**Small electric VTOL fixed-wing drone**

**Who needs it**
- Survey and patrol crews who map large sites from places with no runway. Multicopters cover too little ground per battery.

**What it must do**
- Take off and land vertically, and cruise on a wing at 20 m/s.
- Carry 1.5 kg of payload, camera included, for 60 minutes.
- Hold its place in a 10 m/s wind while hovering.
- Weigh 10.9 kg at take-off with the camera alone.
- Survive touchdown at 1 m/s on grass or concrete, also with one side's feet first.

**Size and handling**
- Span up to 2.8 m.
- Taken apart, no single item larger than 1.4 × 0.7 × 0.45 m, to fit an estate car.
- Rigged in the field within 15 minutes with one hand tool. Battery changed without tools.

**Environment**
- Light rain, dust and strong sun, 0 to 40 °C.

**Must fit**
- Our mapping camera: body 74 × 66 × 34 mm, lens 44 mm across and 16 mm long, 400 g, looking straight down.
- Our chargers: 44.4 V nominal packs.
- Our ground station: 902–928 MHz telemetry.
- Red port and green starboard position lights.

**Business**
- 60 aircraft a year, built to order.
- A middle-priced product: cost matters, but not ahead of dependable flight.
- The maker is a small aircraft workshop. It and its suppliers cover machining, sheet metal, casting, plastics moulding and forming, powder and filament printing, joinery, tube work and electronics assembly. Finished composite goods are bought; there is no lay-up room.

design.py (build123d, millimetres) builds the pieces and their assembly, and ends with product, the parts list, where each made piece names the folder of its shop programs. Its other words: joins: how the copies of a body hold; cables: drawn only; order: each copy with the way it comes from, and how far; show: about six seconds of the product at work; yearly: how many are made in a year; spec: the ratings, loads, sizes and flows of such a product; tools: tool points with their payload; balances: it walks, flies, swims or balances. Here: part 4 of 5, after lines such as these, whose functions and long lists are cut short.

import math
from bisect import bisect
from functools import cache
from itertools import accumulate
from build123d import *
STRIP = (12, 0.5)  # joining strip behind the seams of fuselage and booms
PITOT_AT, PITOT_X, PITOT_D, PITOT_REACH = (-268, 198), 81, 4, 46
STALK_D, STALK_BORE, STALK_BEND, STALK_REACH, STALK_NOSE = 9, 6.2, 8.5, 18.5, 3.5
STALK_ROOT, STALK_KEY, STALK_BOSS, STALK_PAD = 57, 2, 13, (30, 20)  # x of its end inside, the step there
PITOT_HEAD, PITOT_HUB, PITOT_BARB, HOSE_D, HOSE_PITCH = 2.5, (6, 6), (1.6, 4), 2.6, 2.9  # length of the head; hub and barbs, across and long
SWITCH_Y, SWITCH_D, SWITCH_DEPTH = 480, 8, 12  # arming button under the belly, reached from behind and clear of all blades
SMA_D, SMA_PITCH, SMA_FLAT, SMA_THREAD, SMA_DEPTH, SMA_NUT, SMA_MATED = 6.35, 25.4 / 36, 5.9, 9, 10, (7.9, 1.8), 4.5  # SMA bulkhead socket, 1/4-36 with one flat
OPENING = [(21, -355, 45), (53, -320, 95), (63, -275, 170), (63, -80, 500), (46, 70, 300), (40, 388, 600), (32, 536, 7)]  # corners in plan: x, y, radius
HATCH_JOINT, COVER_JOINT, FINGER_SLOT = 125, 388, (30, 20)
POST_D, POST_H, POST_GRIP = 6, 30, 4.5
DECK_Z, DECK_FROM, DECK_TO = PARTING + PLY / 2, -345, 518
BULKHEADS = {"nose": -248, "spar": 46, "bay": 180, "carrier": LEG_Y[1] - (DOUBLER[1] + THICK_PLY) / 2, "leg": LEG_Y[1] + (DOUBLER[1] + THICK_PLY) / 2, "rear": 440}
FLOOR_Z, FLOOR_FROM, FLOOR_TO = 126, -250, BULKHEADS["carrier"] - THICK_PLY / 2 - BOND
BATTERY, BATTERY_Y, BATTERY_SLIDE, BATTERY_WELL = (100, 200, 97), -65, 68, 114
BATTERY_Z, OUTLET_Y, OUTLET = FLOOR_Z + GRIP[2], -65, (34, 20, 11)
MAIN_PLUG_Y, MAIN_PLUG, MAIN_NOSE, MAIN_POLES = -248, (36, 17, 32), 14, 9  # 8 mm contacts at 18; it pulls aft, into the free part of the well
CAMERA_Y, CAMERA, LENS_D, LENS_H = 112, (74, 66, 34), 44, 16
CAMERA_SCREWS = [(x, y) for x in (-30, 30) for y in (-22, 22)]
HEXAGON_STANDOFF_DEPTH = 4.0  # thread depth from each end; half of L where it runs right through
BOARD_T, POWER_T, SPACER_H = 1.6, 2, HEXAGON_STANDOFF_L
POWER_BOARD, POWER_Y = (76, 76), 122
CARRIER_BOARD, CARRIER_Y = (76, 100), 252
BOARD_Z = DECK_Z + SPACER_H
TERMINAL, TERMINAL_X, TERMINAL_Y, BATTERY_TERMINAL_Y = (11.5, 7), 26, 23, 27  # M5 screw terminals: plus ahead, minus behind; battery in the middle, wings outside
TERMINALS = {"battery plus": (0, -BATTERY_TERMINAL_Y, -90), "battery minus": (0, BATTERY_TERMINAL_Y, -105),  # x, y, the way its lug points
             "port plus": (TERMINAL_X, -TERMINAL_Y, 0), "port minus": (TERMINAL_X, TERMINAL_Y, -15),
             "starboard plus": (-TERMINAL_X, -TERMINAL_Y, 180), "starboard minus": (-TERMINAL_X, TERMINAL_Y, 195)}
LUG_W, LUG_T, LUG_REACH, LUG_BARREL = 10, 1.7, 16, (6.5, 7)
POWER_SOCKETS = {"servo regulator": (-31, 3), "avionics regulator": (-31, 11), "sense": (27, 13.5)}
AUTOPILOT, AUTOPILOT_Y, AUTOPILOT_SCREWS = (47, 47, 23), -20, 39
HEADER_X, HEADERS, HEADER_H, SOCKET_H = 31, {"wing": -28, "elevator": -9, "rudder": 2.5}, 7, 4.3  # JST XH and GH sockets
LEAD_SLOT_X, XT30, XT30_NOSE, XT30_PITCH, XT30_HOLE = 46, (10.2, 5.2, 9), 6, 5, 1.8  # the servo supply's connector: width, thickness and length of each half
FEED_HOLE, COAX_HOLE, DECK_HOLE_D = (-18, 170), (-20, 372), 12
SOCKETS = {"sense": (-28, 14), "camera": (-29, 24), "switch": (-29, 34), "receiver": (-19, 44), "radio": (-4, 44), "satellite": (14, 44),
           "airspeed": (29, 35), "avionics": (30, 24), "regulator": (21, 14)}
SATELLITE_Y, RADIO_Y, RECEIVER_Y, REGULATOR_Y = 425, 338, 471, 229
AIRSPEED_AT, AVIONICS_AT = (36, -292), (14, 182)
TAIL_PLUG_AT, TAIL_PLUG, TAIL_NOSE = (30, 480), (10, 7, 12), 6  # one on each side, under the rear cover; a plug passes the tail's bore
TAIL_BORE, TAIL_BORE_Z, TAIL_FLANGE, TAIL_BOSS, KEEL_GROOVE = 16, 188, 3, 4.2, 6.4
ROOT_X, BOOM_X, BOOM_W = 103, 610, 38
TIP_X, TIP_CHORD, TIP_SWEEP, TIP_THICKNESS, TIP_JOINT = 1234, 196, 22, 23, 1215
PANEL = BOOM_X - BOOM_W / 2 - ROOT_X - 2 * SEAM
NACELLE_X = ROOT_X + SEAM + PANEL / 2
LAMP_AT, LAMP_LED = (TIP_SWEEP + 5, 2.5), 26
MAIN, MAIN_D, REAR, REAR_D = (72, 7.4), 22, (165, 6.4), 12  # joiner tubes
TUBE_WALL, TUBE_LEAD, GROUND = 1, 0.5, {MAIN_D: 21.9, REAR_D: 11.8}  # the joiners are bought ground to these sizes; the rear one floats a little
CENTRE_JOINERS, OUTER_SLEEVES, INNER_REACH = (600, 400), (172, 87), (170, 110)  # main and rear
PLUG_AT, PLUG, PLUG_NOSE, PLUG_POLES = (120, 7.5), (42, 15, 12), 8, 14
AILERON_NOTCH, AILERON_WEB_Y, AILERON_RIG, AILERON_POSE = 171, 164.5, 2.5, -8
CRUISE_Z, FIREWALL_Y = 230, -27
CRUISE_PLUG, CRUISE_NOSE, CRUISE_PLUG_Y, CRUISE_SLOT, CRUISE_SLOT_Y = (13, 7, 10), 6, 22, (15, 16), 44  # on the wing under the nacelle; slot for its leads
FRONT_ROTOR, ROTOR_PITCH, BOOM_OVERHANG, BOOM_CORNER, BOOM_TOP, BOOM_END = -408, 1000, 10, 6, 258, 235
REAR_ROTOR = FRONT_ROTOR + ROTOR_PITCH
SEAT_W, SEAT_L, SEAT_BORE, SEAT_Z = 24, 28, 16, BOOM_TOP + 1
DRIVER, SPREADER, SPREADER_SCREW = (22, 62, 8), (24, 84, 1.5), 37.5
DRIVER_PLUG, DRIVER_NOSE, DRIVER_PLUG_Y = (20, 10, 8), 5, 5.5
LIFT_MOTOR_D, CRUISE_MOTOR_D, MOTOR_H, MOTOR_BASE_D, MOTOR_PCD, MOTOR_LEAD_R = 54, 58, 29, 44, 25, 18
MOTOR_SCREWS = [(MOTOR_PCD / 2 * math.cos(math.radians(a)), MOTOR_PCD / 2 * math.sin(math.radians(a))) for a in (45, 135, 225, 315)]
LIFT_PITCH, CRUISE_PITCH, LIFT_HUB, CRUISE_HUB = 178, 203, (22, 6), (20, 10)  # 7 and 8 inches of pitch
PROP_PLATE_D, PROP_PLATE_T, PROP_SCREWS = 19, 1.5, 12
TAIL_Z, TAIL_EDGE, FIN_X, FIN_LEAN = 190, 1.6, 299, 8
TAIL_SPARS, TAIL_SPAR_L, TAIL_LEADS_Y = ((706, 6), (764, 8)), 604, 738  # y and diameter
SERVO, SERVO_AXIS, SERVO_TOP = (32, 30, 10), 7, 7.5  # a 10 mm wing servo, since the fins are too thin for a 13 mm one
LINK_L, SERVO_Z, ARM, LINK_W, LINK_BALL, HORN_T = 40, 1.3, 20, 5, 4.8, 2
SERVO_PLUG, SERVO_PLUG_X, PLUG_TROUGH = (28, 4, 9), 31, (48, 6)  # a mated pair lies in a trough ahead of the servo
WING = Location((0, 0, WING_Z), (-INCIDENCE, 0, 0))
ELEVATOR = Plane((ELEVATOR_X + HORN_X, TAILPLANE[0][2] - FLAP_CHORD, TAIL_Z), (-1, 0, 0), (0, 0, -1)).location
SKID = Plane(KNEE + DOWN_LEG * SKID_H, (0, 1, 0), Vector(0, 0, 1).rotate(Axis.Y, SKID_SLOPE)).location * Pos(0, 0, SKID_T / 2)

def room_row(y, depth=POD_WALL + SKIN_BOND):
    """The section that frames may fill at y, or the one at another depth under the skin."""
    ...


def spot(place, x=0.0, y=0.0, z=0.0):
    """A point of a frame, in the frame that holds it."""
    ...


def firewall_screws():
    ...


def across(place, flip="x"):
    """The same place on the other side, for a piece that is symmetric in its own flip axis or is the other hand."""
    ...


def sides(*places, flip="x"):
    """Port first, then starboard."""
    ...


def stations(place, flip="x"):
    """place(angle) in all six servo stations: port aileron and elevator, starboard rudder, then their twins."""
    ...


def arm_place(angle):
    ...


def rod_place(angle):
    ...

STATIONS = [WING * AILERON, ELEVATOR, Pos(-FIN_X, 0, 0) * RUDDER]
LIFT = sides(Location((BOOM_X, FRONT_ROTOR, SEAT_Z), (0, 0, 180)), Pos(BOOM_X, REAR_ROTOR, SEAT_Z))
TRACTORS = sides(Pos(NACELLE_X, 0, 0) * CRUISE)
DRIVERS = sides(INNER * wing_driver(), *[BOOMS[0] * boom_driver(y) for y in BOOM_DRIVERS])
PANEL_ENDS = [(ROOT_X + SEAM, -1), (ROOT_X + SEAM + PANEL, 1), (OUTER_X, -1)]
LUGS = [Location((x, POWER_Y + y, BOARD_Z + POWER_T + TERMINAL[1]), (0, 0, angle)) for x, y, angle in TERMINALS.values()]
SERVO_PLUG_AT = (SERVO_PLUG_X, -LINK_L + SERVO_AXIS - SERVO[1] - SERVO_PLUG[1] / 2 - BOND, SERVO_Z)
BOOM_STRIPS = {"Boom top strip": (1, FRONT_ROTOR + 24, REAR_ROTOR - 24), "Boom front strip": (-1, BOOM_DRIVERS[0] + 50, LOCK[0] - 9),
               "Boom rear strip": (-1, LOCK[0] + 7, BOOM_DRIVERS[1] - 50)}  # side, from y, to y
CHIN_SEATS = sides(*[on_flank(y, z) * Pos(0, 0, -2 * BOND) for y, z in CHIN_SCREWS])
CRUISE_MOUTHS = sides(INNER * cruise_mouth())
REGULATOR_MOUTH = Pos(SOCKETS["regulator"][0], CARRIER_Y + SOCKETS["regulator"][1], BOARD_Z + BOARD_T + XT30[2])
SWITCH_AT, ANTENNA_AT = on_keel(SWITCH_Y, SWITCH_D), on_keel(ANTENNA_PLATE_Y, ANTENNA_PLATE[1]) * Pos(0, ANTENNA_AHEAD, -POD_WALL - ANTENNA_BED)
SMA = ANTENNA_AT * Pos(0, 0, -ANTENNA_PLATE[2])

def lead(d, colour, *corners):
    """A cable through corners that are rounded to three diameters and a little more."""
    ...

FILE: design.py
def servo_lead(*corners):
    """Three cores side by side."""
    points, aside = [Vector(*c) for c in corners], Vector(0.7, 0.7, 0.7)
    first, last = (aside.project_to_plane(Plane((0, 0, 0), z_dir=b - a)) for a, b in (points[:2], points[-2:]))
    shifts = [first, *[aside] * (len(points) - 2), last]
    return [lead(1, colour, *(p + shift * k for p, shift in zip(points, shifts))) for colour, k in (("brown", -1), ("red", 0), ("orange", 1))]


def both_sides(cables):
    return cables + [{**c, "through": [[body, [-p[0], *p[1:]], [-w[0], *w[1:]]] for body, p, w in c["through"]]} for c in cables]


def w(x, y, z):
    return spot(WING, x, y, z)


def b(x, y, z):
    return Vector(BOOM_X + x, y, z)


def on_carrier(at, high, *corners, rise=SOCKET_H):
    """Corners that rise from a socket of the carrier board to a height and go on from there."""
    x, y = at[0], CARRIER_Y + at[1]
    return (x, y, BOARD_TOP + (HEADER_H if at[1] in HEADERS.values() else rise)), (x, y, high), *corners


def from_lug(name, *corners):
    """Corners that leave a ring lug along its barrel for a run, and go on from there."""
    lug, (run, *others) = dict(zip(TERMINALS, LUGS))[name], corners
    return *(spot(lug, LUG_REACH + more, 0, LUG_BARREL[0] / 2) for more in (0, run)), *others


def pair(*corners):
    """A throttle signal and its own ground, one above the other."""
    return [lead(1.1, colour, *(Vector(*c) + (0, 0, way * 0.6) for c in corners)) for colour, way in (("white", 1), ("black", -1))]


BOARD_TOP, POWER_TOP = BOARD_Z + BOARD_T, BOARD_Z + POWER_T
POLES = (("red", -1), ("black", 1))
PLUG_Y, PLUG_Z = PLUG_AT
PLUG_BACKS = [x - way * PLUG[2] for x, way in PANEL_ENDS]
ROOT_BACK, BOOM_BACK = ROOT_X - PLUG[2], BOOM_X - BOOM_W / 2 + PLUG[2]
DRIVER_BACK, LEAD_Z = DRIVER_PLUG_Y + DRIVER_PLUG[1] / 2, DRIVER[2] + 5
SERVO_LEAD = Vector(SERVO_PLUG_AT) + (SERVO_PLUG[0] / 2, 0, 0)
AWG = {8: 6.3, 10: 5.3, 14: 3.2, 16: 2.6}  # outside, in silicone


def from_driver(place, end, x, *corners, reach=48):
    """Corners that leave a controller's plug, pass over the cleat and go on from there."""
    return spot(place, x, end * DRIVER_BACK, LEAD_Z), spot(place, x, end * reach, LEAD_Z), *corners


def wing_cables():
    # The waves in the leads are slack: a controller hangs out of its window far enough for its plugs to be pulled
    cruise, front, rear = DRIVERS[:3]
    out = []
    for (colour, way), terminal in zip(POLES, ("port plus", "port minus")):
        pole, x = PLUG_Y + way * PLUG_POLES, -way * 6
        out += [
            lead(AWG[10], colour, *from_lug(terminal, 7.5, w(72, pole, PLUG_Z), w(ROOT_BACK, pole, PLUG_Z))),
            lead(AWG[10], colour, w(PLUG_BACKS[0], pole, PLUG_Z), w(140, pole, PLUG_Z), w(200, pole, 12), w(500, pole, 12), w(555, pole, PLUG_Z), w(PLUG_BACKS[1], pole, PLUG_Z)),
            lead(AWG[16], colour, *from_driver(cruise, 1, way * 6, *(w(NACELLE_X - run, PLUG_Y + way * 6, z) for run, z in ((62, 6), (82, -4), (104, 5), (126, 5), (148, -4), (170, 6))),
                                               w(PLUG_BACKS[0], PLUG_Y + way * 8, 6), reach=40)),
            lead(AWG[14], colour, *from_driver(front, 1, x, b(x, -170, 224), b(x, -135, 246), b(x, -95, 216), b(x, -45, 243.5), b(x, pole - 45, 243), b(3.5, pole - 22, 242),
                                               w(BOOM_BACK + 10.5, pole, PLUG_Z - 1), w(BOOM_BACK, pole, PLUG_Z - 1), reach=52)),
            lead(AWG[14], colour, *from_driver(rear, -1, x, b(x, 360, 210), b(x, 320, 224), b(x, 275, 203), b(x, 225, 232), b(x, 180, 234), b(5.3 - way * 1.8, pole + 20, 238),
                                               w(BOOM_BACK + 10.5, pole, PLUG_Z + 2), w(BOOM_BACK, pole, PLUG_Z + 2), reach=52))]
    for k in (-1, 0, 1):
        x, motor = NACELLE_X + 3 * k, spot(TRACTORS[0], 3 * k, -MOTOR_LEAD_R)
        ahead, behind = ([spot(CRUISE_MOUTHS[0], 3 * k, 0, way * (CRUISE_PLUG[2] + more)) for more in (0, run)] for way, run in ((1, 20.5 + 3 * k), (-1, 7)))
        turn = [Vector(NACELLE_X + u, ahead[1].Y, z) for u, z in ((3 * k, motor.Z), (20.5, motor.Z), (19, CRUISE_Z + 19), (-20.5, CRUISE_Z + 18), (-20.5, ahead[1].Z))]
        out += [
            lead(AWG[16], "black", motor, *turn, *ahead[::-1]),  # one turn of slack round the nacelle lets the motor hang clear while its plug is pulled
            lead(AWG[16], "black", *from_driver(cruise, -1, 3 * k, w(x + 23, 93 - 3 * k, 1), w(x + 23, 93 - 3 * k, 21.5), w(x, 93 - 3 * k, 21.5), w(x, MAIN[0], 21.9),
                                                w(x, CRUISE_SLOT_Y + 4, 19.8), *behind[::-1], reach=23 + 3 * k))]
        for place, end, y in ((front, -1, FRONT_ROTOR + MOTOR_LEAD_R), (rear, 1, REAR_ROTOR - MOTOR_LEAD_R)):
            z = SEAT_Z - 12
            out.append(lead(3.6, "black", *from_driver(place, end, 4.2 * k, b(4.2 * k + 6, y - end * 58, z - 2), b(4.2 * k - 6, y - end * 38, z - 0.5), b(4.2 * k, y - end * 19, z),
                                                       b(4.2 * k, y, z), b(4.2 * k, y, SEAT_Z), reach=42)))
    servo, lamp = spot(STATIONS[0], *SERVO_LEAD), (LAMP_AT[0] + LAMP_LED, LAMP_AT[1])
    return out + [
        lead(3.6, "grey", *on_carrier((HEADER_X, HEADERS["wing"]), 212, (41, 180, 212), (41, PLUG_Y, 214), w(66, PLUG_Y, PLUG_Z), w(ROOT_BACK, PLUG_Y, PLUG_Z))),
        lead(3.6, "grey", w(PLUG_BACKS[0], PLUG_Y, 13), w(PLUG_BACKS[1], PLUG_Y, 13)),
        *pair(*from_driver(cruise, 1, 0, *(w(NACELLE_X - run, PLUG_Y, z) for run, z in ((62, 6), (82, -4), (104, 5), (126, 5), (148, -4), (170, 6))), w(PLUG_BACKS[0], PLUG_Y, 6), reach=40)),
        *pair(*from_driver(front, 1, 0, b(0, -170, 224), b(0, -135, 246), b(0, -95, 216), b(0, -45, 243), b(0, 92, 243), w(BOOM_X, PLUG_Y - 4, PLUG_Z), w(BOOM_BACK, PLUG_Y - 4, PLUG_Z))),
        *pair(*from_driver(rear, -1, 0, b(0, 360, 210), b(0, 320, 224), b(0, 275, 203), b(0, 225, 232), b(0, 165, 240.5), b(0, 146, 240.5), w(BOOM_X, PLUG_Y + 4, PLUG_Z), w(BOOM_BACK, PLUG_Y + 4, PLUG_Z))),
        *(lead(d, colour, w(BOOM_BACK, PLUG_Y + y, PLUG_Z + z), w(2 * BOOM_X - BOOM_BACK, PLUG_Y + y, PLUG_Z + z))  # across the boom to the servo and the lamp
          for d, colour, y, z in ((1.2, "brown", -1.3, -0.6), (1.2, "red", 0, -0.6), (1.2, "orange", 1.3, -0.6), (1, "yellow", -0.65, 0.7), (1, "black", 0.65, 0.7))),
        *(lead(1.2, colour, w(PLUG_BACKS[2], PLUG_Y + 4 + y, PLUG_Z), w(925, PLUG_Y + 6 + y, 4), w(960, 145 + y, 4), servo + (-36, y, 0), servo + (0, y, 0))
          for colour, y in (("brown", -1.3), ("red", 0), ("orange", 1.3))),
        *(lead(1, colour, w(PLUG_BACKS[2], PLUG_Y - 4 + y, PLUG_Z), w(980, 103 + y, 5.5), w(1011, 102 + y, 5.5), w(1018, 98 + y, 5.5), w(1098, 98 + y, 5.5), w(1110, 103 + y, 5),
               w(TIP_JOINT + 3 + y, 103 + y, 5), w(TIP_JOINT + 3 + y, lamp[0] + y, lamp[1]), w(TIP_X - 8, lamp[0] + y, lamp[1])) for colour, y in (("yellow", -1), ("black", 1)))]


def tail_cables():
    def ahead(name, x):
        return servo_lead(*on_carrier((HEADER_X, HEADERS[name]), 206, (x + 8, 270, 205), (x + 6, 436, 202), (x, 459, plug_z), (x, TAIL_PLUG_AT[1] - TAIL_PLUG[2], plug_z)))

    def aft(x, bore_x, z):
        return (x, TAIL_PLUG_AT[1] + TAIL_PLUG[2], plug_z), (x, 500, plug_z), (bore_x, 532, z), (bore_x, 560, z), (bore_x, TAIL_SPARS[0][0] + 4, 198)

    plug_z, poles = DECK_Z + TAIL_PLUG[1] / 2, [TAIL_PLUG_AT[0] + way * TAIL_PLUG[0] / 4 for way in (1, -1)]
    elevator, rudder = spot(ELEVATOR, *SERVO_LEAD), across(STATIONS[2])
    return [
        *ahead("elevator", poles[0]), *ahead("rudder", poles[1]),
        *servo_lead(*aft(poles[0], 4.2, TAIL_BORE_Z), (4.2, 730, TAIL_Z), (55, 730, TAIL_Z), (72, 745, TAIL_Z), (88, elevator.Y, elevator.Z), elevator),
        *servo_lead(*aft(poles[1], 1.5, TAIL_BORE_Z + 2), (1.5, 748, TAIL_Z), (60, 750, TAIL_Z), (100, 756.7, TAIL_Z), (185, 756.7, TAIL_Z), (215, 746, TAIL_Z), (270, 734, TAIL_Z),
                    (FIN_X, 734, TAIL_Z), *(spot(rudder, -SERVO_LEAD.X - more, SERVO_LEAD.Y, SERVO_LEAD.Z) for more in (14, 0)))]


def pigtails():
    """From each servo to its connector."""
    x, y = SERVO_PLUG_X - SERVO_PLUG[0] / 2, SERVO_PLUG_AT[1] - 1.4
    corners = [(x - 5, -LINK_L + SERVO_AXIS - SERVO[1]), (x - 5, y), (x, y)]
    return [lead(1, colour, *(spot(station, *at, SERVO_Z + 1.2 * k) for at in corners)) for station in STATIONS for colour, k in (("brown", -1), ("red", 0), ("orange", 1))]

def fuselage_cables():
    out, z, outlet = [], DECK_Z + MAIN_PLUG[1] / 2, (BATTERY_Y + OUTLET_Y - OUTLET[1] / 2, BATTERY_Z + BATTERY[2] + OUTLET[2] / 2)
    backs, rise = [MAIN_PLUG_Y + way * MAIN_PLUG[2] for way in (-1, 1)], 3.2 * AWG[8]
    for (colour, way), terminal, run in zip(POLES, ("battery plus", "battery minus"), (34, 74)):
        x, level = -way * MAIN_POLES, 188 - way * 3.5
        servo, avionics = ((at[0] - way * 1.25, POWER_Y + at[1]) for at in (POWER_SOCKETS["servo regulator"], POWER_SOCKETS["avionics regulator"]))
        feed, supply = (FEED_HOLE[0] - way * 1.5, FEED_HOLE[1]), spot(REGULATOR_MOUTH, -way * XT30_PITCH / 2, 0, XT30[2])
        slot_y, rear = CARRIER_Y + 5 - way * 2, REGULATOR_Y + 27.5
        turn, hose_z, (sensor_x, sensor_y), (u, v) = backs[0] - 26 + way * 4, PITOT_AT[1] + way * HOSE_PITCH / 2, AIRSPEED_AT, AVIONICS_AT
        out += [
            lead(AWG[8], colour, (x, *outlet), (x, backs[1] + rise, outlet[1]), (x, backs[1] + rise, z), (x, backs[1], z)),  # the arch lets the plug come out
            lead(AWG[8], colour, *from_lug(terminal, run, (-62, 42, level), (-63, -30, level), (-63, -240, level), (-51, turn, level), (x, turn, z), (x, backs[0], z))),
            lead(2, colour, (*servo, POWER_TOP + HEADER_H), (*servo, 212), (feed[0], feed[1], 212), (*feed, 144), (feed[0], 185, 142), (feed[0] + 6, 195, FLOOR_Z + 7),
                 (feed[0] + 6, REGULATOR_Y - 27.5, FLOOR_Z + 7)),
            lead(2.3, colour, (way * 4, rear, FLOOR_Z + 7), (way * 4, rear + 9.5 - way * 1.4, FLOOR_Z + 7), (LEAD_SLOT_X, rear + 9.5 - way * 1.4, FLOOR_Z + 9), (LEAD_SLOT_X, slot_y, 168),
                 (LEAD_SLOT_X, slot_y, supply.Z + 7.5), supply + (0, 0, 7.5), supply),
            lead(1.5, colour, (*avionics, POWER_TOP + HEADER_H), (*avionics, 207), (u - way * 1.5, v - 16, 207), (u - way * 1.5, v - 16, DECK_Z + 5), (u - way * 1.5, v - 10, DECK_Z + 5)),
            lead(1.5, colour, *on_carrier((SOCKETS["avionics"][0] - way * 1.25, SOCKETS["avionics"][1]), 217, (u - way * 1.5, v + 16, 217), (u - way * 1.5, v + 16, DECK_Z + 5),
                                          (u - way * 1.5, v + 10, DECK_Z + 5), rise=HEADER_H)),
            lead(HOSE_D, "white", (PITOT_X, PITOT_AT[0] - STALK_REACH + PITOT_HUB[1] + PITOT_BARB[1], hose_z), (PITOT_X, PITOT_AT[0], hose_z), (STALK_ROOT - 5, PITOT_AT[0], hose_z),
                 (sensor_x - 4 * way, PITOT_AT[0], DECK_Z + 11), (sensor_x - 4 * way, sensor_y + 9.8, DECK_Z + 11))]
    sense = (POWER_SOCKETS["sense"][0], POWER_Y + POWER_SOCKETS["sense"][1])
    camera, slot = ((-LEAD_SLOT_X, CARRIER_Y + way * 5) for way in (-1, 1))
    switch, antenna = ([spot(place, z=-depth - more) for more in (10, 0)] for place, depth in ((SWITCH_AT, SWITCH_DEPTH), (SMA, SMA_DEPTH)))
    return out + [
        lead(2, "grey", *on_carrier(SOCKETS["sense"], 203, (-40, 250, 203), (-40, 205, 203), (-6, 185, 203), (8, 160, 204), (12, 142, 204), (*sense, 204), (*sense, POWER_TOP + SOCKET_H))),
        lead(2, "grey", *on_carrier(SOCKETS["camera"], 201, (*camera, 201), (*camera, 148), (-25, 200, 148), (-25, CAMERA_Y + CAMERA[1] / 2, 148))),
        lead(2, "grey", *on_carrier(SOCKETS["airspeed"], 202, (50, 270, 196), (57, 200, DECK_Z + 2), (64, 30, DECK_Z + 2), (64, -225, DECK_Z + 2),
                                    (AIRSPEED_AT[0] + 10, -268, DECK_Z + 4), (AIRSPEED_AT[0] + 10, AIRSPEED_AT[1] + 9.8, DECK_Z + 4))),
        lead(2, "grey", *on_carrier(SOCKETS["receiver"], 201, (-10, 360, 200), (-6, 450, 200), (0, RECEIVER_Y, 200), (0, RECEIVER_Y, DECK_Z + 8))),
        lead(2, "grey", *on_carrier(SOCKETS["radio"], 202, (-4, RADIO_Y - 12, 202), (-4, RADIO_Y - 12, DECK_Z + 14.5))),
        lead(2, "black", (COAX_HOLE[0], RADIO_Y + 19.5, DECK_Z + 8), (*COAX_HOLE, DECK_Z + 8), (*COAX_HOLE, 152), *antenna),  # coaxial
        lead(2.2, "grey", *on_carrier(SOCKETS["satellite"], 202, (8, 360, 199), (8, 376, DECK_Z + 8), (8, SATELLITE_Y - 30, DECK_Z + 8))),
        lead(1.6, "grey", *on_carrier(SOCKETS["switch"], 200.5, (*slot, 200.5), (*slot, 156), (-16, 264, 156), (-14, 330, 156), (-8, 400, 158), *switch))]


# ---------------------------------------------------------------- pieces, joins, joints and order

def named(piece, *numbers):
    return [f"{piece}-{k}" for k in numbers]


def every(piece, count):
    return named(piece, *range(1, count + 1))


def of(piece, side, count=1):
    """The copies of a piece on one side: 0 is port, 1 starboard."""
    return named(piece, *range(side * count + 1, (side + 1) * count + 1))


def handed(piece, side):
    return f"{('Port', 'Starboard')[side]} {piece}-1"


def made(material, finish, *names):
    return {name: {"folder": name.lower().replace(" ", "_"), "material": material, "finish": finish} for name in names}


def unit(name, material, finish, grams, **more):
    return {"bought": name, "material": material, "finish": finish, "grams": grams, **more}


def carbon(name, outside, length, wall=TUBE_WALL, fit=""):
    return {name: unit(f"roll-wrapped carbon tube {outside} x {outside - 2 * wall} x {length:g}{fit}", "carbon fibre", "black plastic",
                       round(math.pi * (outside - wall) * wall * length * 0.00155, 1))}


def wing_tube(name, d, length):
    return carbon(name, d, length, fit=f", outside ground to {GROUND[d]} +0/-0.04, ends chamfered")


def wing_sleeve(name, d, length):
    return carbon(name, d + 2 * TUBE_WALL, length, fit=f", bore {d} +0.04/-0 from its mandrel, ends chamfered")


def strip(length):
    return unit(f"glass-epoxy strip {STRIP[0]} x {STRIP[1]} x {length:.0f}", "glass fibre", "light grey plastic", round(STRIP[0] * STRIP[1] * length * 0.00185, 1))


def tapped(d, pitch, places, start, end):
    return [{"male": False, "d": d, "pitch": pitch, "from": [x, y, start], "to": [x, y, end]} for x, y in places]


def motor(kind, name, stator, bell, threads):
    return {f"{kind} motor base": unit(name, "aluminium 7075", "black anodised", 24, threads=tapped(3, 0.5, MOTOR_SCREWS, 0, 4.5)),
            f"{kind} motor stator": unit(name, "copper on silicon steel", "#4a2c1a plastic", stator),
            f"{kind} motor bearing": unit(name, "bearing steel", "steel", 3.7),
            f"{kind} motor bell": unit(name, "aluminium and steel", "black anodised", bell, threads=threads)}


WHITE = "white paint"
SERVO_NAME = "digital wing servo 30 x 10 x 32, metal gears, 6 V, 0.65 N m, 1.5 A, with aluminium arm"
LINK_NAME = "model ball link M2 with 4.8 ball, bore 2"
CONNECTOR = "blind-mate wing connector, 2 x 120 A for 10 AWG and 9 signal contacts, which float 0.6 each way, keyed, "
CRUISE_CONNECTOR = "motor connector, 3 x 30 A for 16 AWG, keyed, "
MAIN_CONNECTOR = "anti-spark battery connector, 8 mm contacts for 8 AWG, 110 A, 300 A peak, keyed, "
TAIL_CONNECTOR = "inline connector, 6 x 3 A, keyed for its side, "
PIECES = {
    **made("ASA", WHITE, "Belly shell", "Top shell", "Canopy", "Hatch", "Boom left shell", "Boom right shell"),
    **made("plywood", WHITE, "Inner upper skin", "Inner lower skin", "Port upper skin", "Port lower skin", "Starboard upper skin", "Starboard lower skin"),
    **made("plywood", "birch", "Deck", "Floor", "Nose bulkhead", "Spar bulkhead", "Bay bulkhead", "Carrier bulkhead", "Leg bulkhead", "Rear bulkhead", "Wing frame", "Camera tray", "Leg packer",
           "Nut bar", "Leg frame", "Battery gate", "Joint rib", "Inner rib", "Rear sleeve rib", "Main sleeve rib", "Middle rib", "Aileron rib", "Tip rib", "Spar web", "Rear web", "Sleeve stop",
           "Boom cheek"),
    **made("spruce", "spruce", "Inner trailing strip", "Outer trailing strip"),
    **made("PA12", WHITE, "Nacelle", "Tail cone", "Pitot collar", "Chin cover", "Rear cover", "Inner nose", "Elevator", "Left servo cover", "Right servo cover",
           *(f"{side} {piece}" for side in ("Port", "Starboard") for piece in ("root fairing", "root nose", "tip nose", "wing tip", "aileron", "tailplane", "fin", "rudder"))),
    **made("PA12", "light grey plastic", "Canopy front bow", "Canopy middle bow", "Canopy rear bow", "Hatch front bow", "Hatch rear bow", "Front coaming", "Middle coaming",
           "Rear coaming", "Chin frame", "Bay collar", "Tail ring", "Hardpoint", "Cleat", "Port servo frame", "Starboard servo frame"),
    "Red lens": {"folder": "lens", "material": "PETG", "finish": "#6a0c14 plastic"},
    "Green lens": {"folder": "lens", "material": "PETG", "finish": "#06523e plastic"},
    **made("aluminium 7075-T6", "black paint", "Skid", "Leg bow"),
    **made("aluminium 7075-T6", "aluminium", "Leg beam", "Leg doubler"),
    **made("acetal (POM)", "black plastic", "Foot pad"),
    **made("aluminium 5052-H32", WHITE, "Bay plate"),
    **made("aluminium 5052-H32", "aluminium", "Antenna plate"),
    **made("aluminium 6061-T6", "black anodised", "Motor seat", "Firewall", "Propeller plate"),
    **made("aluminium 6061-T6", "aluminium", "Heat spreader", "Lock barrel", "Horn"),
    **made("stainless steel 303", "stainless steel", "Lock pin"),
    **made("stainless steel 304", "stainless steel", "Aileron hinge rod", "Elevator hinge rod", "Rudder hinge rod"),
    **made("FR4", "black plastic", "Power board", "Carrier board"),
    **wing_tube("Centre main joiner", MAIN_D, CENTRE_JOINERS[0]), **wing_tube("Centre rear joiner", REAR_D, CENTRE_JOINERS[1]),
    **wing_tube("Boom main joiner", MAIN_D, BOOM_W + 2 * INNER_REACH[0]), **wing_tube("Boom rear joiner", REAR_D, BOOM_W + INNER_REACH[1] + OUTER_SLEEVES[1]),
    **wing_sleeve("Inner main sleeve", MAIN_D, PANEL), **wing_sleeve("Inner rear sleeve", REAR_D, PANEL),
    **wing_sleeve("Outer main sleeve", MAIN_D, OUTER_SLEEVES[0]), **wing_sleeve("Outer rear sleeve", REAR_D, OUTER_SLEEVES[1]),
    **carbon("Tail front spar", TAIL_SPARS[0][1], TAIL_SPAR_L), **carbon("Tail rear spar", TAIL_SPARS[1][1], TAIL_SPAR_L),
    "Spar cap": unit("pultruded carbon strip 8 x 0.8", "carbon fibre", "black plastic", 5.7),
    **{name: unit("pultruded carbon strip 3 x 1 x 1030, three layers", "carbon fibre", "black plastic", 14.3) for name in ("Upper longeron", "Lower longeron")},
    "Seam strip": strip(875), **{name: strip(end - start) for name, (_, start, end) in BOOM_STRIPS.items()},
    **motor("Lift", "brushless outrunner motor 54 x 29, 290 KV, 50 V, 41 A, 1740 W", 112, 78, tapped(3, 0.5, [(PROP_SCREWS / 2, 0), (-PROP_SCREWS / 2, 0)], MOTOR_H, MOTOR_H - 5.5)),
    **motor("Cruise", "brushless outrunner motor 58 x 29, 250 KV, 50 V, 22 A, 1000 W", 100, 76,
            [{"male": True, "d": 6, "pitch": 1, "from": [0, 0, MOTOR_H + CRUISE_HUB[1] + 10], "to": [0, 0, MOTOR_H + CRUISE_HUB[1] - 1]}]),
    **{f"Lift propeller {hand}": unit(f"carbon propeller 15 x 7 inch, {hand}, bore 4, holes 12", "carbon fibre", "#26272a plastic", 30) for hand in ("CW", "CCW")},
    **{f"Cruise propeller {hand}": unit(f"electric propeller 14 x 8 inch, {hand}, bore 6", "carbon-filled nylon", "black plastic", 32) for hand in ("CW", "CCW")},
    "Motor controller": unit("brushless speed controller, potted, with plug-in leads and an isolated input, 12 cells, 50 V, 40 A, 60 A peak", "FR4 and aluminium", "black plastic", 53),
    "Supply plug": unit("plug with 2 x 60 A and 2 signal contacts, keyed", "PA6", "yellow plastic", 4),
    "Motor plug": unit("plug with 3 x 60 A contacts that come out of their housing, keyed", "PA6", "yellow plastic", 4),
    "Cruise socket": unit(CRUISE_CONNECTOR + "socket", "PA6", "yellow plastic", 1.5),
    "Cruise plug": unit(CRUISE_CONNECTOR + "plug", "PA6", "yellow plastic", 1.5),
    "Regulator socket": unit("XT30 connector, 15 A, 30 A peak, keyed, upright board socket", "PA6", "yellow plastic", 1),
    "Regulator plug": unit("XT30 connector, 15 A, 30 A peak, keyed, plug", "PA6", "yellow plastic", 1),
    "Servo connector": unit("three-pin servo plug and socket, mated", "PA6", "black plastic", 1),
    "Servo case": unit(SERVO_NAME, "aluminium", "black anodised", 22),
    "Servo arm": unit(SERVO_NAME, "aluminium", "red anodised", 3, threads=[{"male": False, "d": 2, "pitch": 0.4, "from": [LINK_W / 2, 0, ARM], "to": [LINK_W / 2 + HORN_T, 0, ARM]}]),
    "Link ball": unit(LINK_NAME, "brass", "brass", 0.4),
    "Ball link": unit(LINK_NAME, "PA6", "black plastic", 0.3, threads=[{"male": False, "d": 2, "pitch": 0.4, "from": [0, -13, 0], "to": [0, -5, 0]}]),
    "Battery": unit("lithium polymer battery pack with handle, 12 cells, 44.4 V, 16 Ah, 15 C, with 250 A fuse, balancing, protection board and thermistor",
                    "lithium polymer cells", "dark grey plastic", 4000),
    "Strap": unit("hook-and-loop tie-down 20 x 500", "fabric", "black fabric", 8, flexible=True),
    "Battery pad": unit("self-adhesive non-slip rubber strip 20 x 1.5 x 190", "rubber", "black rubber", 6.5),
    "Battery bumper": unit("self-adhesive foam pad 36 x 36, 13 thick when free", "foam", "black foam", 1.5),
    "Lid seal": unit("self-adhesive soft EPDM foam tape 3 wide, 1.5 thick when free, 4 kPa at a third squeezed, 2 m", "foam", "light grey foam", 1.5),
    "Lens boot": unit("self-adhesive soft foam ring 50 x 62, 11 thick when free", "foam", "black foam", 0.5),
    "Main socket": unit(MAIN_CONNECTOR + "socket", "PA6", "black plastic", 24),
    "Main plug": unit(MAIN_CONNECTOR + "plug", "PA6", "red plastic", 24),
    "Wing socket": unit(CONNECTOR + "socket", "PA6", "black plastic", 14),
    "Wing plug": unit(CONNECTOR + "plug", "PA6", "black plastic", 15),
    "Tail socket": unit(TAIL_CONNECTOR + "socket", "PA6", "black plastic", 1),
    "Tail plug": unit(TAIL_CONNECTOR + "plug", "PA6", "black plastic", 1),
    "Power terminal": unit("press-fit power terminal M5, 25 pins, 250 A", "brass", "tin", 8, threads=tapped(5, 0.8, [(0, 0)], TERMINAL[1], 1)),
    "Ring lug": unit("crimped ring lug M5 for 10 to 8 AWG, with its wire's end", "copper", "tin", 3.5),
    "Autopilot": unit("flight controller module 47 x 47 x 23, three inertial units, two barometers, 14 outputs, 5 V 2.5 W", "aluminium", "black anodised", 72,
                      threads=tapped(2.5, 0.45, [tuple(p.position)[:2] for p in GridLocations(AUTOPILOT_SCREWS, AUTOPILOT_SCREWS, 2, 2)], 0, 6)),
    "Satellite receiver": unit("satellite receiver with compass and patch antenna, 5 V 0.5 W", "ABS", "black plastic", 54),
    "Telemetry radio": unit("telemetry radio 902-928 MHz with SMA socket, 5 V 4.5 W at 30 dBm transmitted", "aluminium", "black anodised", 69),
    "Antenna": unit("flexible quarter-wave whip antenna 915 MHz with SMA plug", "TPU", "black plastic", 8, threads=tapped(SMA_D, SMA_PITCH, [(0, 0)], 0, SMA_MATED)),
    "Antenna socket": unit("SMA bulkhead socket 1/4-36 with a flat, crimped on a coaxial lead with an SMA plug", "brass", "brass", 3,
                           threads=[{"male": True, "d": SMA_D, "pitch": SMA_PITCH, "from": [0, 0, SMA_THREAD], "to": [0, 0, 0]}]),
    "Antenna nut": unit("panel nut 1/4-36, 7.9 across flats, 1.8 thick", "brass", "brass", 0.4, threads=tapped(SMA_D, SMA_PITCH, [(0, 0)], 0, SMA_NUT[1])),
    "Control receiver": unit("radio control receiver 2.4 GHz, 5 V 0.3 W", "ABS", "black plastic", 10),
    "Airspeed sensor": unit("differential pressure airspeed sensor 0-1 psi, 5 V", "ABS", "black plastic", 10.8),
    "Servo regulator": unit("step-down regulator, 60 V in, 5.3 V out, 10 A, 15 A peak", "aluminium", "blue anodised", 57),
    "Avionics regulator": unit("step-down regulator, 60 V in, 5.3 V out, 3 A", "aluminium", "blue anodised", 12),
    "Camera": unit("mapping camera 24 MP with 25 mm lens, 5 V 4 W", "aluminium and glass", "black anodised", 400, threads=tapped(3, 0.5, CAMERA_SCREWS, 0, 6)),
    "Damper": unit("push-in vibration damper 9 x 8", "silicone", "blue rubber", 0.8),
    "Pitot tube": unit("pitot-static tube 4 mm, straight, with a 6 mm hub and two hose barbs", "aluminium", "aluminium", 3),
    "Arming switch": unit("sealed arming push button 8 mm, 5 V", "PA6", "white plastic", 2),
    "Shoe pin": unit("slotted spring pin ISO 8752 2 x 8, stainless", "stainless spring steel 301", "stainless steel", 0.1),
    "Board spacer": unit("hexagon standoff M3 x 8, female-female, 5.5 across flats, brass", "brass", "brass", 1.41,
                         threads=[thread for end in (0, SPACER_H) for thread in tapped(3, 0.5, [(0, 0)], end, HEXAGON_STANDOFF_DEPTH)]),
    "Cover post": unit("aluminium round spacer M3 x 30, threaded, outside 6", "aluminium", "aluminium", 1.7, threads=tapped(3, 0.5, [(0, 0)], 0, POST_H)),
    "Leg spacer": unit("aluminium round spacer M4 x 5, plain, outside 8", "aluminium", "aluminium", 0.5),
    "Rear leg spacer": unit("aluminium round spacer M4 x 15, plain, outside 8", "aluminium", "aluminium", 1.4),
    "Lock washer": unit("spring lock washer M4, DIN 127 B, 4.1 x 7.6 x 0.9", "spring steel", "zinc steel", 0.2),
    "Lug washer": unit("spring lock washer M5, DIN 127 B, 5.1 x 9.2 x 1.2", "spring steel", "zinc steel", 0.4),
    "Rear cover screw": {"bought": "ISO7380 M3x10", "finish": WHITE},
    # Screws in metal threads go in with medium thread locker; those that come out after each flight or carry current have spring washers
    # The clinch nuts are of hardened steel, as sold for sheet up to 90 HRB
    **{name: {"bought": standard} for name, standard in {
        "Tip lamp": "LED 5", "Clinch nut": "CLINCH M4", "Tail insert": "INSERT M3x6", "Pushrod": "ROD M2x28", "Lug screw": "ISO7380 M5x8", "Chin screw": "TAPPING 2.2x6.5",
        "Bay nut": "ISO4032 M3", "Spacer screw": "ISO7380 M3x6", "Board screw": "ISO7380 M3x5", "Camera screw": "ISO7380 M3x6", "Bay screw": "ISO7380 M3x12", "Autopilot screw": "ISO4762 M2.5x6",
        "Tail screw": "ISO4762 M3x8", "Lift motor screw": "ISO4762 M3x20", "Cruise motor screw": "ISO4762 M3x6", "Link screw": "ISO4762 M2x8",
        "Lock screw": "ISO7380 M4x20", "Spreader screw": "TAPPING 2.9x9.5", "Cover screw": "TAPPING 2.2x6.5", "Firewall screw": "ISO7380 M3x6"}.items()},
    **{name: {"bought": standard, "finish": "blackened steel"} for name, standard in {
        "Leg screw": "ISO7380 M4x14", "Rear leg screw": "ISO7380 M4x25", "Skid bolt": "ISO7380 M4x14", "Skid nut": "ISO10511 M4", "Propeller screw": "ISO7380 M3x12",
        "Propeller washer": "ISO7089 M6", "Propeller nut": "ISO7040 M6"}.items()},
}

LIFT_NAMES = ("port front rotor", "port rear rotor", "starboard front rotor", "starboard rear rotor")
LIFT_PROPELLERS = ("Lift propeller CW-1", "Lift propeller CCW-1", "Lift propeller CCW-2", "Lift propeller CW-2")
CRUISE_NAMES, CRUISE_PROPELLERS = ("port propeller", "starboard propeller"), ("Cruise propeller CW-1", "Cruise propeller CCW-1")
SURFACE_NAMES = ("port aileron", "port elevator", "starboard rudder", "starboard aileron", "starboard elevator", "port rudder")
SURFACES = ("Port aileron-1", "Elevator-1", "Starboard rudder-1", "Starboard aileron-1", "Elevator-2", "Port rudder-1")
THROWS = [(-22, 28), (-25, 25), (-25, 25), (-22 - AILERON_POSE, 28 - AILERON_POSE), (-25, 25), (-25, 25)]
SERVO_SEATS = ("Port servo frame-1", "Port tailplane-1", "Starboard fin-1", "Starboard servo frame-1", "Starboard tailplane-1", "Port fin-1")
COVERS = every("Left servo cover", 3) + every("Right servo cover", 3)
STATION_FRAMES = stations(lambda angle: Location())
BULKHEAD_NAMES = [f"{name.capitalize()} bulkhead-1" for name in BULKHEADS]
LID_BOWS = {"Canopy": ["Canopy front bow-1", "Canopy middle bow-1", "Canopy rear bow-1"], "Hatch": ["Hatch front bow-1", "Hatch rear bow-1"]}
COAMINGS, LEG_PLATES = ["Front coaming-1", "Middle coaming-1", "Rear coaming-1"], ["Leg beam-1", "Leg doubler-1"]
DECK_UNITS = ["Satellite receiver-1", "Telemetry radio-1", "Control receiver-1", "Airspeed sensor-1", "Avionics regulator-1", "Main socket-1", *every("Tail socket", 2)]
CENTRE_TUBES, TAIL_TUBES = ["Centre main joiner-1", "Centre rear joiner-1"], ["Tail front spar-1", "Tail rear spar-1"]
OUTER_RIB_NAMES = ("Rear sleeve rib", "Main sleeve rib", "Middle rib", "Aileron rib", "Tip rib")
UP, DOWN, AHEAD, AFT = (0, 0, 1), (0, 0, -1), (0, -1, 0), (0, 1, 0)


def way_of(place, x=0.0, y=0.0, z=0.0):
    return [round(v, 5) for v in spot(place, x, y, z) - place.position]


def hinge(name, on, place, axis, **more):
    return {"name": name, "type": "hinge", "on": on, "moves": name, "at": list(place.position), "axis": way_of(place, *axis), **more}


def joined(how, one, *others):
    return [[one, other, how] for other in others]


def put(copies_, way=None, travel=30):
    names = [copies_] if isinstance(copies_, str) else list(copies_)
    return {"put": names, "from": list(way), "travel": travel} if way else {"put": names}


def put_by(copies_, *moves):
    return {**put(copies_), "path": [list(move) for move in moves]}


def group(name, *steps):
    return {"group": name, "steps": list(steps)}


def mechanism():
    bodies, joints, loops, drives = {"frame": []}, [], [], []
    for k, name in enumerate(LIFT_NAMES):
        bodies[name] = [f"Lift motor bell-{k + 1}", LIFT_PROPELLERS[k], f"Propeller plate-{k + 1}", *of("Propeller screw", k, 2)]
        joints.append(hinge(name, "frame", LIFT[k], UP))
        drives.append({"joint": name, "by": [f"Lift motor base-{k + 1}", f"Lift motor bell-{k + 1}"], "rated": 0.8, "peak": 1.3, "speed": 61200})
    for k, name in enumerate(CRUISE_NAMES):
        bodies[name] = [f"Cruise motor bell-{k + 1}", CRUISE_PROPELLERS[k], f"Propeller washer-{k + 1}", f"Propeller nut-{k + 1}"]
        joints.append(hinge(name, "frame", TRACTORS[k], UP))
        drives.append({"joint": name, "by": [f"Cruise motor base-{k + 1}", f"Cruise motor bell-{k + 1}"], "rated": 0.55, "peak": 0.8, "speed": 51000})
    arms, rods, along = stations(arm_place), stations(rod_place), (1, 0, 0)
    for k, name in enumerate(SURFACE_NAMES):
        servo, link, throw = f"{name} servo", f"{name} link", list(THROWS[k])
        bodies[servo] = [f"Servo arm-{k + 1}", f"Link screw-{k + 7}", f"Link ball-{k + 7}"]
        bodies[link] = [f"Pushrod-{k + 1}", *named("Ball link", k + 1, k + 7)]
        bodies[name] = [SURFACES[k], f"Horn-{k + 1}", f"Link screw-{k + 1}", f"Link ball-{k + 1}"]
        # A servo's range is set in the autopilot. The rod's ends are ball joints that swing in one plane
        joints += [hinge(servo, "frame", arms[k], along, range=throw), hinge(link, servo, arms[k] * Pos(0, 0, ARM), along), hinge(name, "frame", STATION_FRAMES[k], along)]
        loops.append({"between": [link, name], "at": list(rods[k].position), "axis": way_of(rods[k], *along)})
        drives.append({"joint": servo, "by": [f"Servo case-{k + 1}", f"Servo arm-{k + 1}"], "rated": 0.19, "peak": 0.57, "speed": 440})  # at 5.3 V
    return {"bodies": bodies, "joints": joints, "loops": loops, "drives": drives}


def fuselage_joins():
    # Glue is epoxy; on ASA it is an elastic, gap-filling MS polymer, which takes up the formed wall's spread and its greater expansion.
    # Radios, sensors and regulators sit on adhesive tape, which peels off
    frames = [*BULKHEAD_NAMES, *every("Leg frame", 4)]
    joins = [
        *joined("glue", "Belly shell-1", "Top shell-1", "Floor-1", "Tail ring-1", "Chin frame-1", "Bay collar-1", "Arming switch-1", "Antenna plate-1", *frames, *every("Seam strip", 2)),
        *joined("glue", "Top shell-1", "Tail ring-1", *COAMINGS, *every("Seam strip", 2), *every("Wing frame", 2)),
        *joined("glue", "Deck-1", *frames, *every("Seam strip", 2), *every("Wing frame", 2), *DECK_UNITS),
        *(join for name in BULKHEAD_NAMES[1:3] for join in joined("glue", name, *every("Wing frame", 2))),
        *joined("glue", "Floor-1", *BULKHEAD_NAMES[:4], *every("Leg frame", 4), *every("Wing frame", 2), "Leg beam-1", "Bay collar-1", "Servo regulator-1", *every("Battery pad", 2), *every("Nut bar", 2), *every("Bay nut", 4)),
        *joined("glue", "Lid seal-1", *COAMINGS), *(join for lid_, bows in LID_BOWS.items() for join in joined("glue", f"{lid_}-1", *bows)),
        ["Front coaming-1", "Canopy middle bow-1", "snap"], *joined("snap", "Middle coaming-1", "Canopy rear bow-1", "Hatch front bow-1"),
        *joined("glue", "Tail cone-1", *TAIL_TUBES),
        *joined("press", "Tail cone-1", *every("Tail insert", 2)), ["Tail ring-1", "Tail insert-3", "press"],  # knurled and melted in
        *joined("tie", "Battery-1", *every("Strap", 2)), *joined("tie", "Floor-1", *every("Strap", 2)),  # drawn tight and closed by hook and loop
        ["Floor-1", "Battery gate-1", "rests"], ["Spar bulkhead-1", "Battery bumper-1", "glue"],
        *joined("snap", "Bay plate-1", *every("Damper", 4)), *joined("snap", "Camera tray-1", *every("Damper", 4)), ["Bay plate-1", "Lens boot-1", "glue"],
        *joined("glue", "Leg beam-1", "Leg packer-1", *every("Leg frame", 4)), *joined("glue", "Leg doubler-1", "Carrier bulkhead-1", "Leg bulkhead-1"),
        *joined("glue", "Pitot collar-1", "Front coaming-1", "Pitot tube-1"), ["Carrier board-1", "Regulator socket-1", "solder"], ["Regulator socket-1", "Regulator plug-1", "press"],
        *joined("press", "Power board-1", *every("Power terminal", 6)),
        ["Main socket-1", "Main plug-1", "press"]]  # like the other plugs, pushed in by hand and held by its sprung contacts
    for k, (name, spacer) in enumerate(zip(LEG_PLATES, ("Leg spacer", "Rear leg spacer"))):
        joins += joined("press", name, *of("Clinch nut", k, 4)) + joined("glue", f"Leg packer-{k + 1}", "Belly shell-1", *every(spacer, 4))
        joins.append([f"Tail socket-{k + 1}", f"Tail plug-{k + 1}", "press"])
    for k in range(1, 7):
        joins += joined("glue", f"Pushrod-{k}", *named("Ball link", k, k + 6))  # screwed in to set the neutral, then locked with a drop of glue
        joins += joined("glue", f"Servo case-{k}", SERVO_SEATS[k - 1], f"Servo connector-{k}")  # adhesive tape takes up the pocket's play and peels off
        joins += joined("press", f"Motor controller-{k}", f"Supply plug-{k}", f"Motor plug-{k}")
        joins += [[SURFACES[k - 1], f"Horn-{k}", "glue"], [f"Heat spreader-{k}", f"Motor controller-{k}", "glue"]]  # the controller with heat-conducting glue
    return joins


def side_joins(s):
    # All joiners are bonded while they stand in one steel master of the wing joint, and all sleeves while they sit on its ground mandrels,
    # which holds their distance to 0.05 and makes the panels interchange
    def one(piece):
        return f"{piece}-{s + 1}"

    ends, pins, barrels, plugs, sockets, cleats, cheeks = (of(piece, s, count) for piece, count in (
        ("Joint rib", 3), ("Lock pin", 3), ("Lock barrel", 3), ("Wing plug", 3), ("Wing socket", 3), ("Cleat", 6), ("Boom cheek", 2)))
    inner, outer, caps = ends[:2] + of("Inner rib", s, 6), ends[2:] + [one(name) for name in OUTER_RIB_NAMES], of("Spar cap", s, 2)
    inner_edges, outer_edges = [*of("Inner nose", s, 2), one("Inner trailing strip")], [handed("root nose", s), handed("tip nose", s), one("Outer trailing strip")]
    tip, tubes = handed("wing tip", s), [one("Boom main joiner"), one("Boom rear joiner")]
    joins = [
        *joined("glue", handed("root fairing", s), "Top shell-1", *CENTRE_TUBES, sockets[0], barrels[0]), *joined("glue", one("Wing frame"), *CENTRE_TUBES),
        *(join for shoe, pin in zip(of("Foot pad", s, 2), of("Shoe pin", s, 2)) for join in joined("press", pin, one("Skid"), shoe)),
        [one("Inner upper skin"), one("Cruise socket"), "glue"], [one("Cruise socket"), one("Cruise plug"), "press"],
        *joined("glue", one("Inner lower skin"), *inner, *inner_edges, *cleats[:2], one("Nacelle")), *joined("glue", one("Inner upper skin"), *inner, *inner_edges, one("Nacelle")),
        *joined("glue", one("Inner main sleeve"), *inner), *joined("glue", one("Inner rear sleeve"), *inner), [*inner_edges[:2], "glue"],
        *joined("glue", handed("lower skin", s), *outer, *outer_edges, caps[0], one("Rear web"), handed("servo frame", s), tip),
        *joined("glue", handed("upper skin", s), *outer, *outer_edges, caps[1], one("Rear web"), tip), *joined("glue", one("Spar web"), *outer, *caps),
        *joined("glue", one("Outer main sleeve"), *outer[:3]), *joined("glue", one("Outer rear sleeve"), *outer[:2]), [outer[1], one("Sleeve stop"), "glue"],
        *joined("glue", tip, ("Red lens-1", "Green lens-1")[s], one("Tip lamp"), one("Aileron hinge rod")),
        *joined("glue", one("Hardpoint"), *tubes, *barrels[1:]), *joined("glue", one("Boom left shell"), one("Boom right shell"), *map(one, BOOM_STRIPS)),
        *joined("glue", one("Boom right shell"), *map(one, BOOM_STRIPS)),
        *joined("glue", handed("tailplane", s), "Tail cone-1", *TAIL_TUBES, one("Elevator hinge rod"), handed("fin", s)),
        *joined("glue", handed("fin", s), *TAIL_TUBES, f"Rudder hinge rod-{2 - s}")]
    for end, pin, plug_ in zip(ends, pins, plugs):
        joins += joined("glue", end, pin, plug_)  # their holes in the rib place them well enough, since both float in their mates
    for k, (cheek, socket_, shell) in enumerate(zip(cheeks, sockets[1:], ("Boom right shell", "Boom left shell")[::1 - 2 * s])):
        longerons = [of(f"{which} longeron", s, 2)[k] for which in ("Upper", "Lower")]
        joins += joined("glue", cheek, one("Hardpoint"), *longerons, *tubes, *of("Motor seat", s, 2), *cleats[2:], socket_, one(shell))
        joins += [[name, seat, "glue"] for name in longerons for seat in of("Motor seat", s, 2)]  # with an epoxy that is cured hot and holds to 120 C
    return joins


def servo_steps(k):
    """Servo, linkage and cover of station k."""
    out, beside = way_of(STATION_FRAMES[k], z=1), way_of(STATION_FRAMES[k], x=-1 if k < 3 else 1)
    rod = stations(rod_place)[k]
    return [
        put([f"Servo case-{k + 1}", f"Servo arm-{k + 1}"], out), put(f"Servo connector-{k + 1}", out),
        group(f"pushrod {k + 1}", put(f"Pushrod-{k + 1}"), *(put([f"Ball link-{n}", f"Link ball-{n}"], way_of(rod, y=way), 10) for n, way in ((k + 1, 1), (k + 7, -1)))),
        put(f"@pushrod {k + 1}", beside, 10), put(named("Link screw", k + 1, k + 7), beside, 12), put(COVERS[k], out), put(named("Cover screw", k + 1, k + 7), out, 12)]


def surface_group(k):
    return group(SURFACE_NAMES[k], put(SURFACES[k]), put(f"Horn-{k + 1}", way_of(stations(lambda a: Rot(a, 0, 0))[k], z=1), 12))


def driver_steps(k):
    out, back = way_of(DRIVERS[k], z=-1), way_of(DRIVERS[k], z=1)
    return [group(f"controller {k + 1}", put(f"Heat spreader-{k + 1}"), put(f"Motor controller-{k + 1}", back, 10), put([f"Supply plug-{k + 1}", f"Motor plug-{k + 1}"], back, 10)),
            put(f"@controller {k + 1}", out), put(of("Spreader screw", k, 2), out, 15)]


def motor_parts(kind, k):
    return [f"{kind} motor base-{k + 1}", f"{kind} motor stator-{k + 1}", *of(f"{kind} motor bearing", k, 2), f"{kind} motor bell-{k + 1}"]


def half_wing_steps(s):
    def one(piece):
        return f"{piece}-{s + 1}"

    def lock(k):
        return [put(of("Lock washer", s, 3)[k], down, 40), put(of("Lock screw", s, 3)[k], down, 40)]

    out, inward, up, down, ahead, aft = (1 - 2 * s, 0, 0), (2 * s - 1, 0, 0), way_of(WING, z=1), way_of(WING, z=-1), way_of(WING, y=-1), way_of(WING, y=1)
    ends, pins, plugs, sockets, cleats, cheeks, caps = (of(piece, s, count) for piece, count in (
        ("Joint rib", 3), ("Lock pin", 3), ("Wing plug", 3), ("Wing socket", 3), ("Cleat", 6), ("Boom cheek", 2), ("Spar cap", 2)))
    ribs = [group(f"rib {end}", put(end), put(pin, way), put(plug_, way)) for end, pin, plug_, way in zip(ends, pins, plugs, (out, inward, out))]
    # The cruise socket is bonded on the upper skin with its leads through the slot; as the skin goes on they lie over the main sleeve, and their plug drops into the controller's bay.
    # The cruise drive hangs on its leads before the open nacelle while its plug is pressed in
    roof = group(f"inner roof {s + 1}", put(one("Inner upper skin")), put(one("Cruise socket"), up))
    inner = group(
        f"inner panel {s + 1}", put(one("Inner main sleeve")), put(of("Inner rib", s, 6), out, PANEL), *ribs[:2], put(f"@rib {ends[0]}", inward), put(f"@rib {ends[1]}", out),
        put(one("Inner rear sleeve"), out, PANEL + 5), *(put(name, ahead) for name in of("Inner nose", s, 2)), put(one("Inner trailing strip"), aft),
        group(f"inner floor {s + 1}", put(one("Inner lower skin")), put(cleats[:2], up)), put(f"@inner floor {s + 1}", down), roof, put(f"@inner roof {s + 1}", up), *driver_steps(3 * s),
        put(one("Nacelle"), way_of(WING, y=-1, z=0.04), 120), put_by(one("Cruise plug"), way_of(CRUISE_MOUTHS[s], z=CRUISE_NOSE + 2), (0, -50, 0)),
        group(f"cruise drive {s + 1}", put(one("Firewall")), put(motor_parts("Cruise", s), AHEAD), put(of("Cruise motor screw", s, 4), AFT, 15)), put(f"@cruise drive {s + 1}", AHEAD),
        *(put(name, way_of(TRACTORS[s] * place, z=1), 10) for name, place in zip(of("Firewall screw", s, 3), firewall_screws())))
    webs = [group(f"web {cheek}", put(cheek), put([of(f"{which} longeron", s, 2)[k] for which in ("Upper", "Lower")], way)) for k, (cheek, way) in enumerate(zip(cheeks, (out, inward)))]
    boom = group(
        f"boom {s + 1}", *webs, put(f"@web {cheeks[0]}"), group(f"hardpoint {s + 1}", put(one("Hardpoint")), put(of("Lock barrel", s, 3)[1:], down)),
        put(f"@hardpoint {s + 1}", out), put([*of("Motor seat", s, 2), *cleats[2:]], out), put(f"@web {cheeks[1]}", out),
        put([one("Boom main joiner"), one("Boom rear joiner")], out, 240), put(sockets[1], inward), put(sockets[2], out),
        group(f"shell {s + 1}", put(one("Boom left shell")), put(map(one, BOOM_STRIPS), (-1, 0, 0))), put(f"@shell {s + 1}", (1, 0, 0), 200), put(one("Boom right shell"), (-1, 0, 0), 200),
        *(step for k in (2 * s, 2 * s + 1) for step in (put(motor_parts("Lift", k), UP), put(of("Lift motor screw", k, 4), DOWN))), *driver_steps(3 * s + 1), *driver_steps(3 * s + 2))
    outer = group(
        f"outer panel {s + 1}", put(one("Spar web")), ribs[2], put(f"@rib {ends[2]}", inward), put(map(one, OUTER_RIB_NAMES), up, 40), put(caps[0], down), put(caps[1], up),
        put(one("Rear web"), aft), put([one("Outer main sleeve"), one("Outer rear sleeve")], inward, 180), put(one("Sleeve stop"), out),
        put(handed("root nose", s), ahead), put(handed("tip nose", s), ahead), put(one("Outer trailing strip"), aft),
        group(f"outer floor {s + 1}", put(handed("lower skin", s)), put(handed("servo frame", s), up)), put(f"@outer floor {s + 1}", down), put(handed("upper skin", s), up),
        group(f"tip {s + 1}", put(handed("wing tip", s)), put(one("Tip lamp"), inward), put(("Red lens-1", "Green lens-1")[s], out)), put(f"@tip {s + 1}", out),
        surface_group(3 * s), put(f"@{SURFACE_NAMES[3 * s]}", AFT, 70), put(one("Aileron hinge rod"), out, 240), *servo_steps(3 * s))
    return [inner, put(f"@inner panel {s + 1}", out, 210), *lock(0), boom, put(f"@boom {s + 1}", out, 180), *lock(1), outer, put(f"@outer panel {s + 1}", out, 180), *lock(2)]


def tail_steps():
    steps = [put("Tail cone-1"), put(every("Tail insert", 2), AHEAD, 10), put(TAIL_TUBES, (1, 0, 0), 340)]
    for s, elevator, rudder in ((0, 1, 5), (1, 4, 2)):
        out = (1 - 2 * s, 0, 0)
        steps += [put(handed("tailplane", s), out, 310), surface_group(elevator), put(f"@{SURFACE_NAMES[elevator]}", AFT, 50),
                  put(f"Elevator hinge rod-{s + 1}", out, 290), put(handed("fin", s), out), surface_group(rudder), put(f"@{SURFACE_NAMES[rudder]}", way_of(STATIONS[2], y=1), 50),
                  put(f"Rudder hinge rod-{2 - s}", way_of(STATIONS[2], x=-1), 170), *servo_steps(elevator), *servo_steps(rudder)]
    return [group("tail", *steps), put("@tail", AFT), put_by(every("Tail screw", 2), (0, -34, 0), (0, 0, 40)), put("Tail screw-3", AFT, 110),
            *(put_by(f"Tail plug-{s + 1}", (0, TAIL_NOSE + 2, 0), (20 * s - 10, 0, 0), (0, 0, 60)) for s in (0, 1))]

def fuselage_steps():
    # The leads of switch, antenna and servo regulator are led up through the deck as it goes in. The carrier board follows the roof: tilted, it passes the hatch
    frames, below, tilt = every("Leg frame", 4), way_of(ANTENNA_AT, z=1), {"at": [CARRIER_BOARD[0] / 2, CARRIER_Y, BOARD_Z], "axis": [0, 1, 0], "angle": 30}
    steps = [
        put("Belly shell-1"), put("Chin frame-1", UP, 70), put([*every("Leg packer", 2), "Bay collar-1"], UP, 70), put(every("Leg spacer", 4) + every("Rear leg spacer", 4), UP, 70),
        group("front seat", put("Leg beam-1"), put(of("Clinch nut", 0, 4), UP, 5), put(frames[::2], AHEAD, 10), put(frames[1::2], AFT, 10)), put("@front seat", UP, 70),
        group("rear seat", put("Leg doubler-1"), put(of("Clinch nut", 1, 4), UP, 5), put("Carrier bulkhead-1", AHEAD, 10), put("Leg bulkhead-1", AFT, 10)), put("@rear seat", UP, 70),
        group("ground", put("Antenna plate-1"), put("Antenna socket-1", way_of(ANTENNA_AT, z=-1), 15), put("Antenna nut-1", below, 15)), put("@ground", UP, 70),
        group("wing box", put("Spar bulkhead-1"), put(every("Wing frame", 2), AFT, 10), put("Bay bulkhead-1", AFT, 10)),
        put("Floor-1", UP, 70), put("@wing box", UP, 70), put(["Nose bulkhead-1", "Rear bulkhead-1", "Servo regulator-1", *every("Battery pad", 2), *every("Nut bar", 2)], UP, 70),
        put("Battery bumper-1", AHEAD), put(every("Bay nut", 4), UP, 70), put(every("Seam strip", 2), UP),
        group("ring", put("Tail ring-1"), put("Tail insert-3", AFT, 10)), put("@ring", UP, 70), put("Arming switch-1", way_of(SWITCH_AT, z=1)),
        group("deck", put("Deck-1"), put([*every("Board spacer", 8), "Cover post-1", *DECK_UNITS], UP), put(every("Spacer screw", 9), DOWN, 10),
              group("power", put("Power board-1"), put(every("Power terminal", 6), UP, 10)), put("@power", UP, 60), put(of("Board screw", 0, 4), UP, 10)),
        put("@deck", UP, 80), group("roof", put("Top shell-1"), *(put(name, DOWN, 80) for name in COAMINGS), put("Lid seal-1", UP)), put("@roof", UP, 80),
        group("carrier", put("Carrier board-1"), put("Regulator socket-1", UP, 10), put("Autopilot-1", UP), put(every("Autopilot screw", 4), DOWN, 10)),
        {**put_by("@carrier", (-5, 0, 3), (0, 0, 70)), "turn": tilt}, put(of("Board screw", 1, 4), UP, 60), put("Regulator plug-1", UP, 50),
        put(CENTRE_TUBES, (1, 0, 0), 390), put("Pitot collar-1", (1, 0, 0)), put("Pitot tube-1", AHEAD),
        put("Chin cover-1", DOWN, 60), *(put(name, way_of(place, z=1), 10) for name, place in zip(every("Chin screw", 4), CHIN_SEATS)),
        put(every("Leg bow", 2), DOWN), put(every("Leg screw", 4) + every("Rear leg screw", 4), DOWN), put("Antenna-1", below, 15)]
    for s in (0, 1):
        out, face, foot = (1 - 2 * s, 0, 0), sides(SKID)[s], way_of(sides(SKID)[s], y=-1)
        steps += [group(f"root {s + 1}", put(handed("root fairing", s)), put(f"Wing socket-{3 * s + 1}", out), put(f"Lock barrel-{3 * s + 1}", way_of(WING, z=-1))), put(f"@root {s + 1}", out, 270),
                  group(f"skid {s + 1}", put(f"Skid-{s + 1}"), put(of("Foot pad", s, 2), foot, 10), put(of("Shoe pin", s, 2), way_of(face, z=1), 12)), put(f"@skid {s + 1}", way_of(face, z=1)),
                  put(of("Skid bolt", s, 4), way_of(face, z=1), 15), put(of("Skid nut", s, 4), way_of(face, z=-1), 10)]
    for k, (x, y, _) in enumerate(TERMINALS.values(), 1):  # the plus lugs come in behind the main joiner, the minus lugs behind the rear one
        steps.append(put_by(f"Ring lug-{k}", (0, 0, 6), (-x / 3, 40 if y > 0 else 0 if x else 5, 0), (0, 0, 60)))
    return steps + [put(every(name, 6), UP, 70) for name in ("Lug washer", "Lug screw")]


def flight_steps():
    """Propellers, payload, battery and lids go on last."""
    steps = [
        put(LIFT_PROPELLERS, UP, 15), put(every("Propeller plate", 4), UP, 10), put(every("Propeller screw", 8), UP, 15),
        put(CRUISE_PROPELLERS, AHEAD), put(every("Propeller washer", 2), AHEAD, 15), put(every("Propeller nut", 2), AHEAD, 15),
        group("payload", put("Camera tray-1"), put("Camera-1", UP), put(every("Camera screw", 4), DOWN, 10), put(every("Damper", 4), DOWN, 10), put("Lens boot-1", DOWN, 20),
              put("Bay plate-1", DOWN, 20)),
        put("@payload", DOWN, 60), put(every("Bay screw", 4), DOWN, 16),
        put_by("Battery-1", (0, -BATTERY_SLIDE, 0), (0, 0, 140)), put("Battery gate-1", UP, 130), {"put": every("Strap", 2), "in_place": "tied"},
        put_by("Main plug-1", (0, MAIN_NOSE + 2, 0), (0, 0, 80)), put("Rear cover-1", UP), put("Rear cover screw-1", UP, 12)]
    for (name, bows), edge, way in zip(LID_BOWS.items(), (OPENING[0][1], COVER_JOINT), (1, -1)):  # tongue first, then swung down on to its hooks
        steps += [group(name.lower(), put(f"{name}-1"), put(bows, DOWN)),
                  {"put": [f"@{name.lower()}"], "turn": {"at": [0, edge, room_row(edge, 0)[3]], "axis": [1, 0, 0], "angle": way * 9}, "path": [[0, way * 7, 4 if way > 0 else 1], [0, 0, 80]]}]
    return steps


def flying(lift, cruise, seconds, roll=None, pitch=0, yaw=0):
    move = {name: 360 * lift * way for name, way in zip(LIFT_NAMES, (-1, 1, 1, -1))} | {name: 360 * cruise * way for name, way in zip(CRUISE_NAMES, (-1, 1))}
    angles = (0,) * 6 if roll is None else (roll, pitch, yaw, -roll - AILERON_POSE, pitch, -yaw)
    return {"move": move | {f"{name} servo": angle for name, angle in zip(SURFACE_NAMES, angles)}, "seconds": seconds, "steady": True}
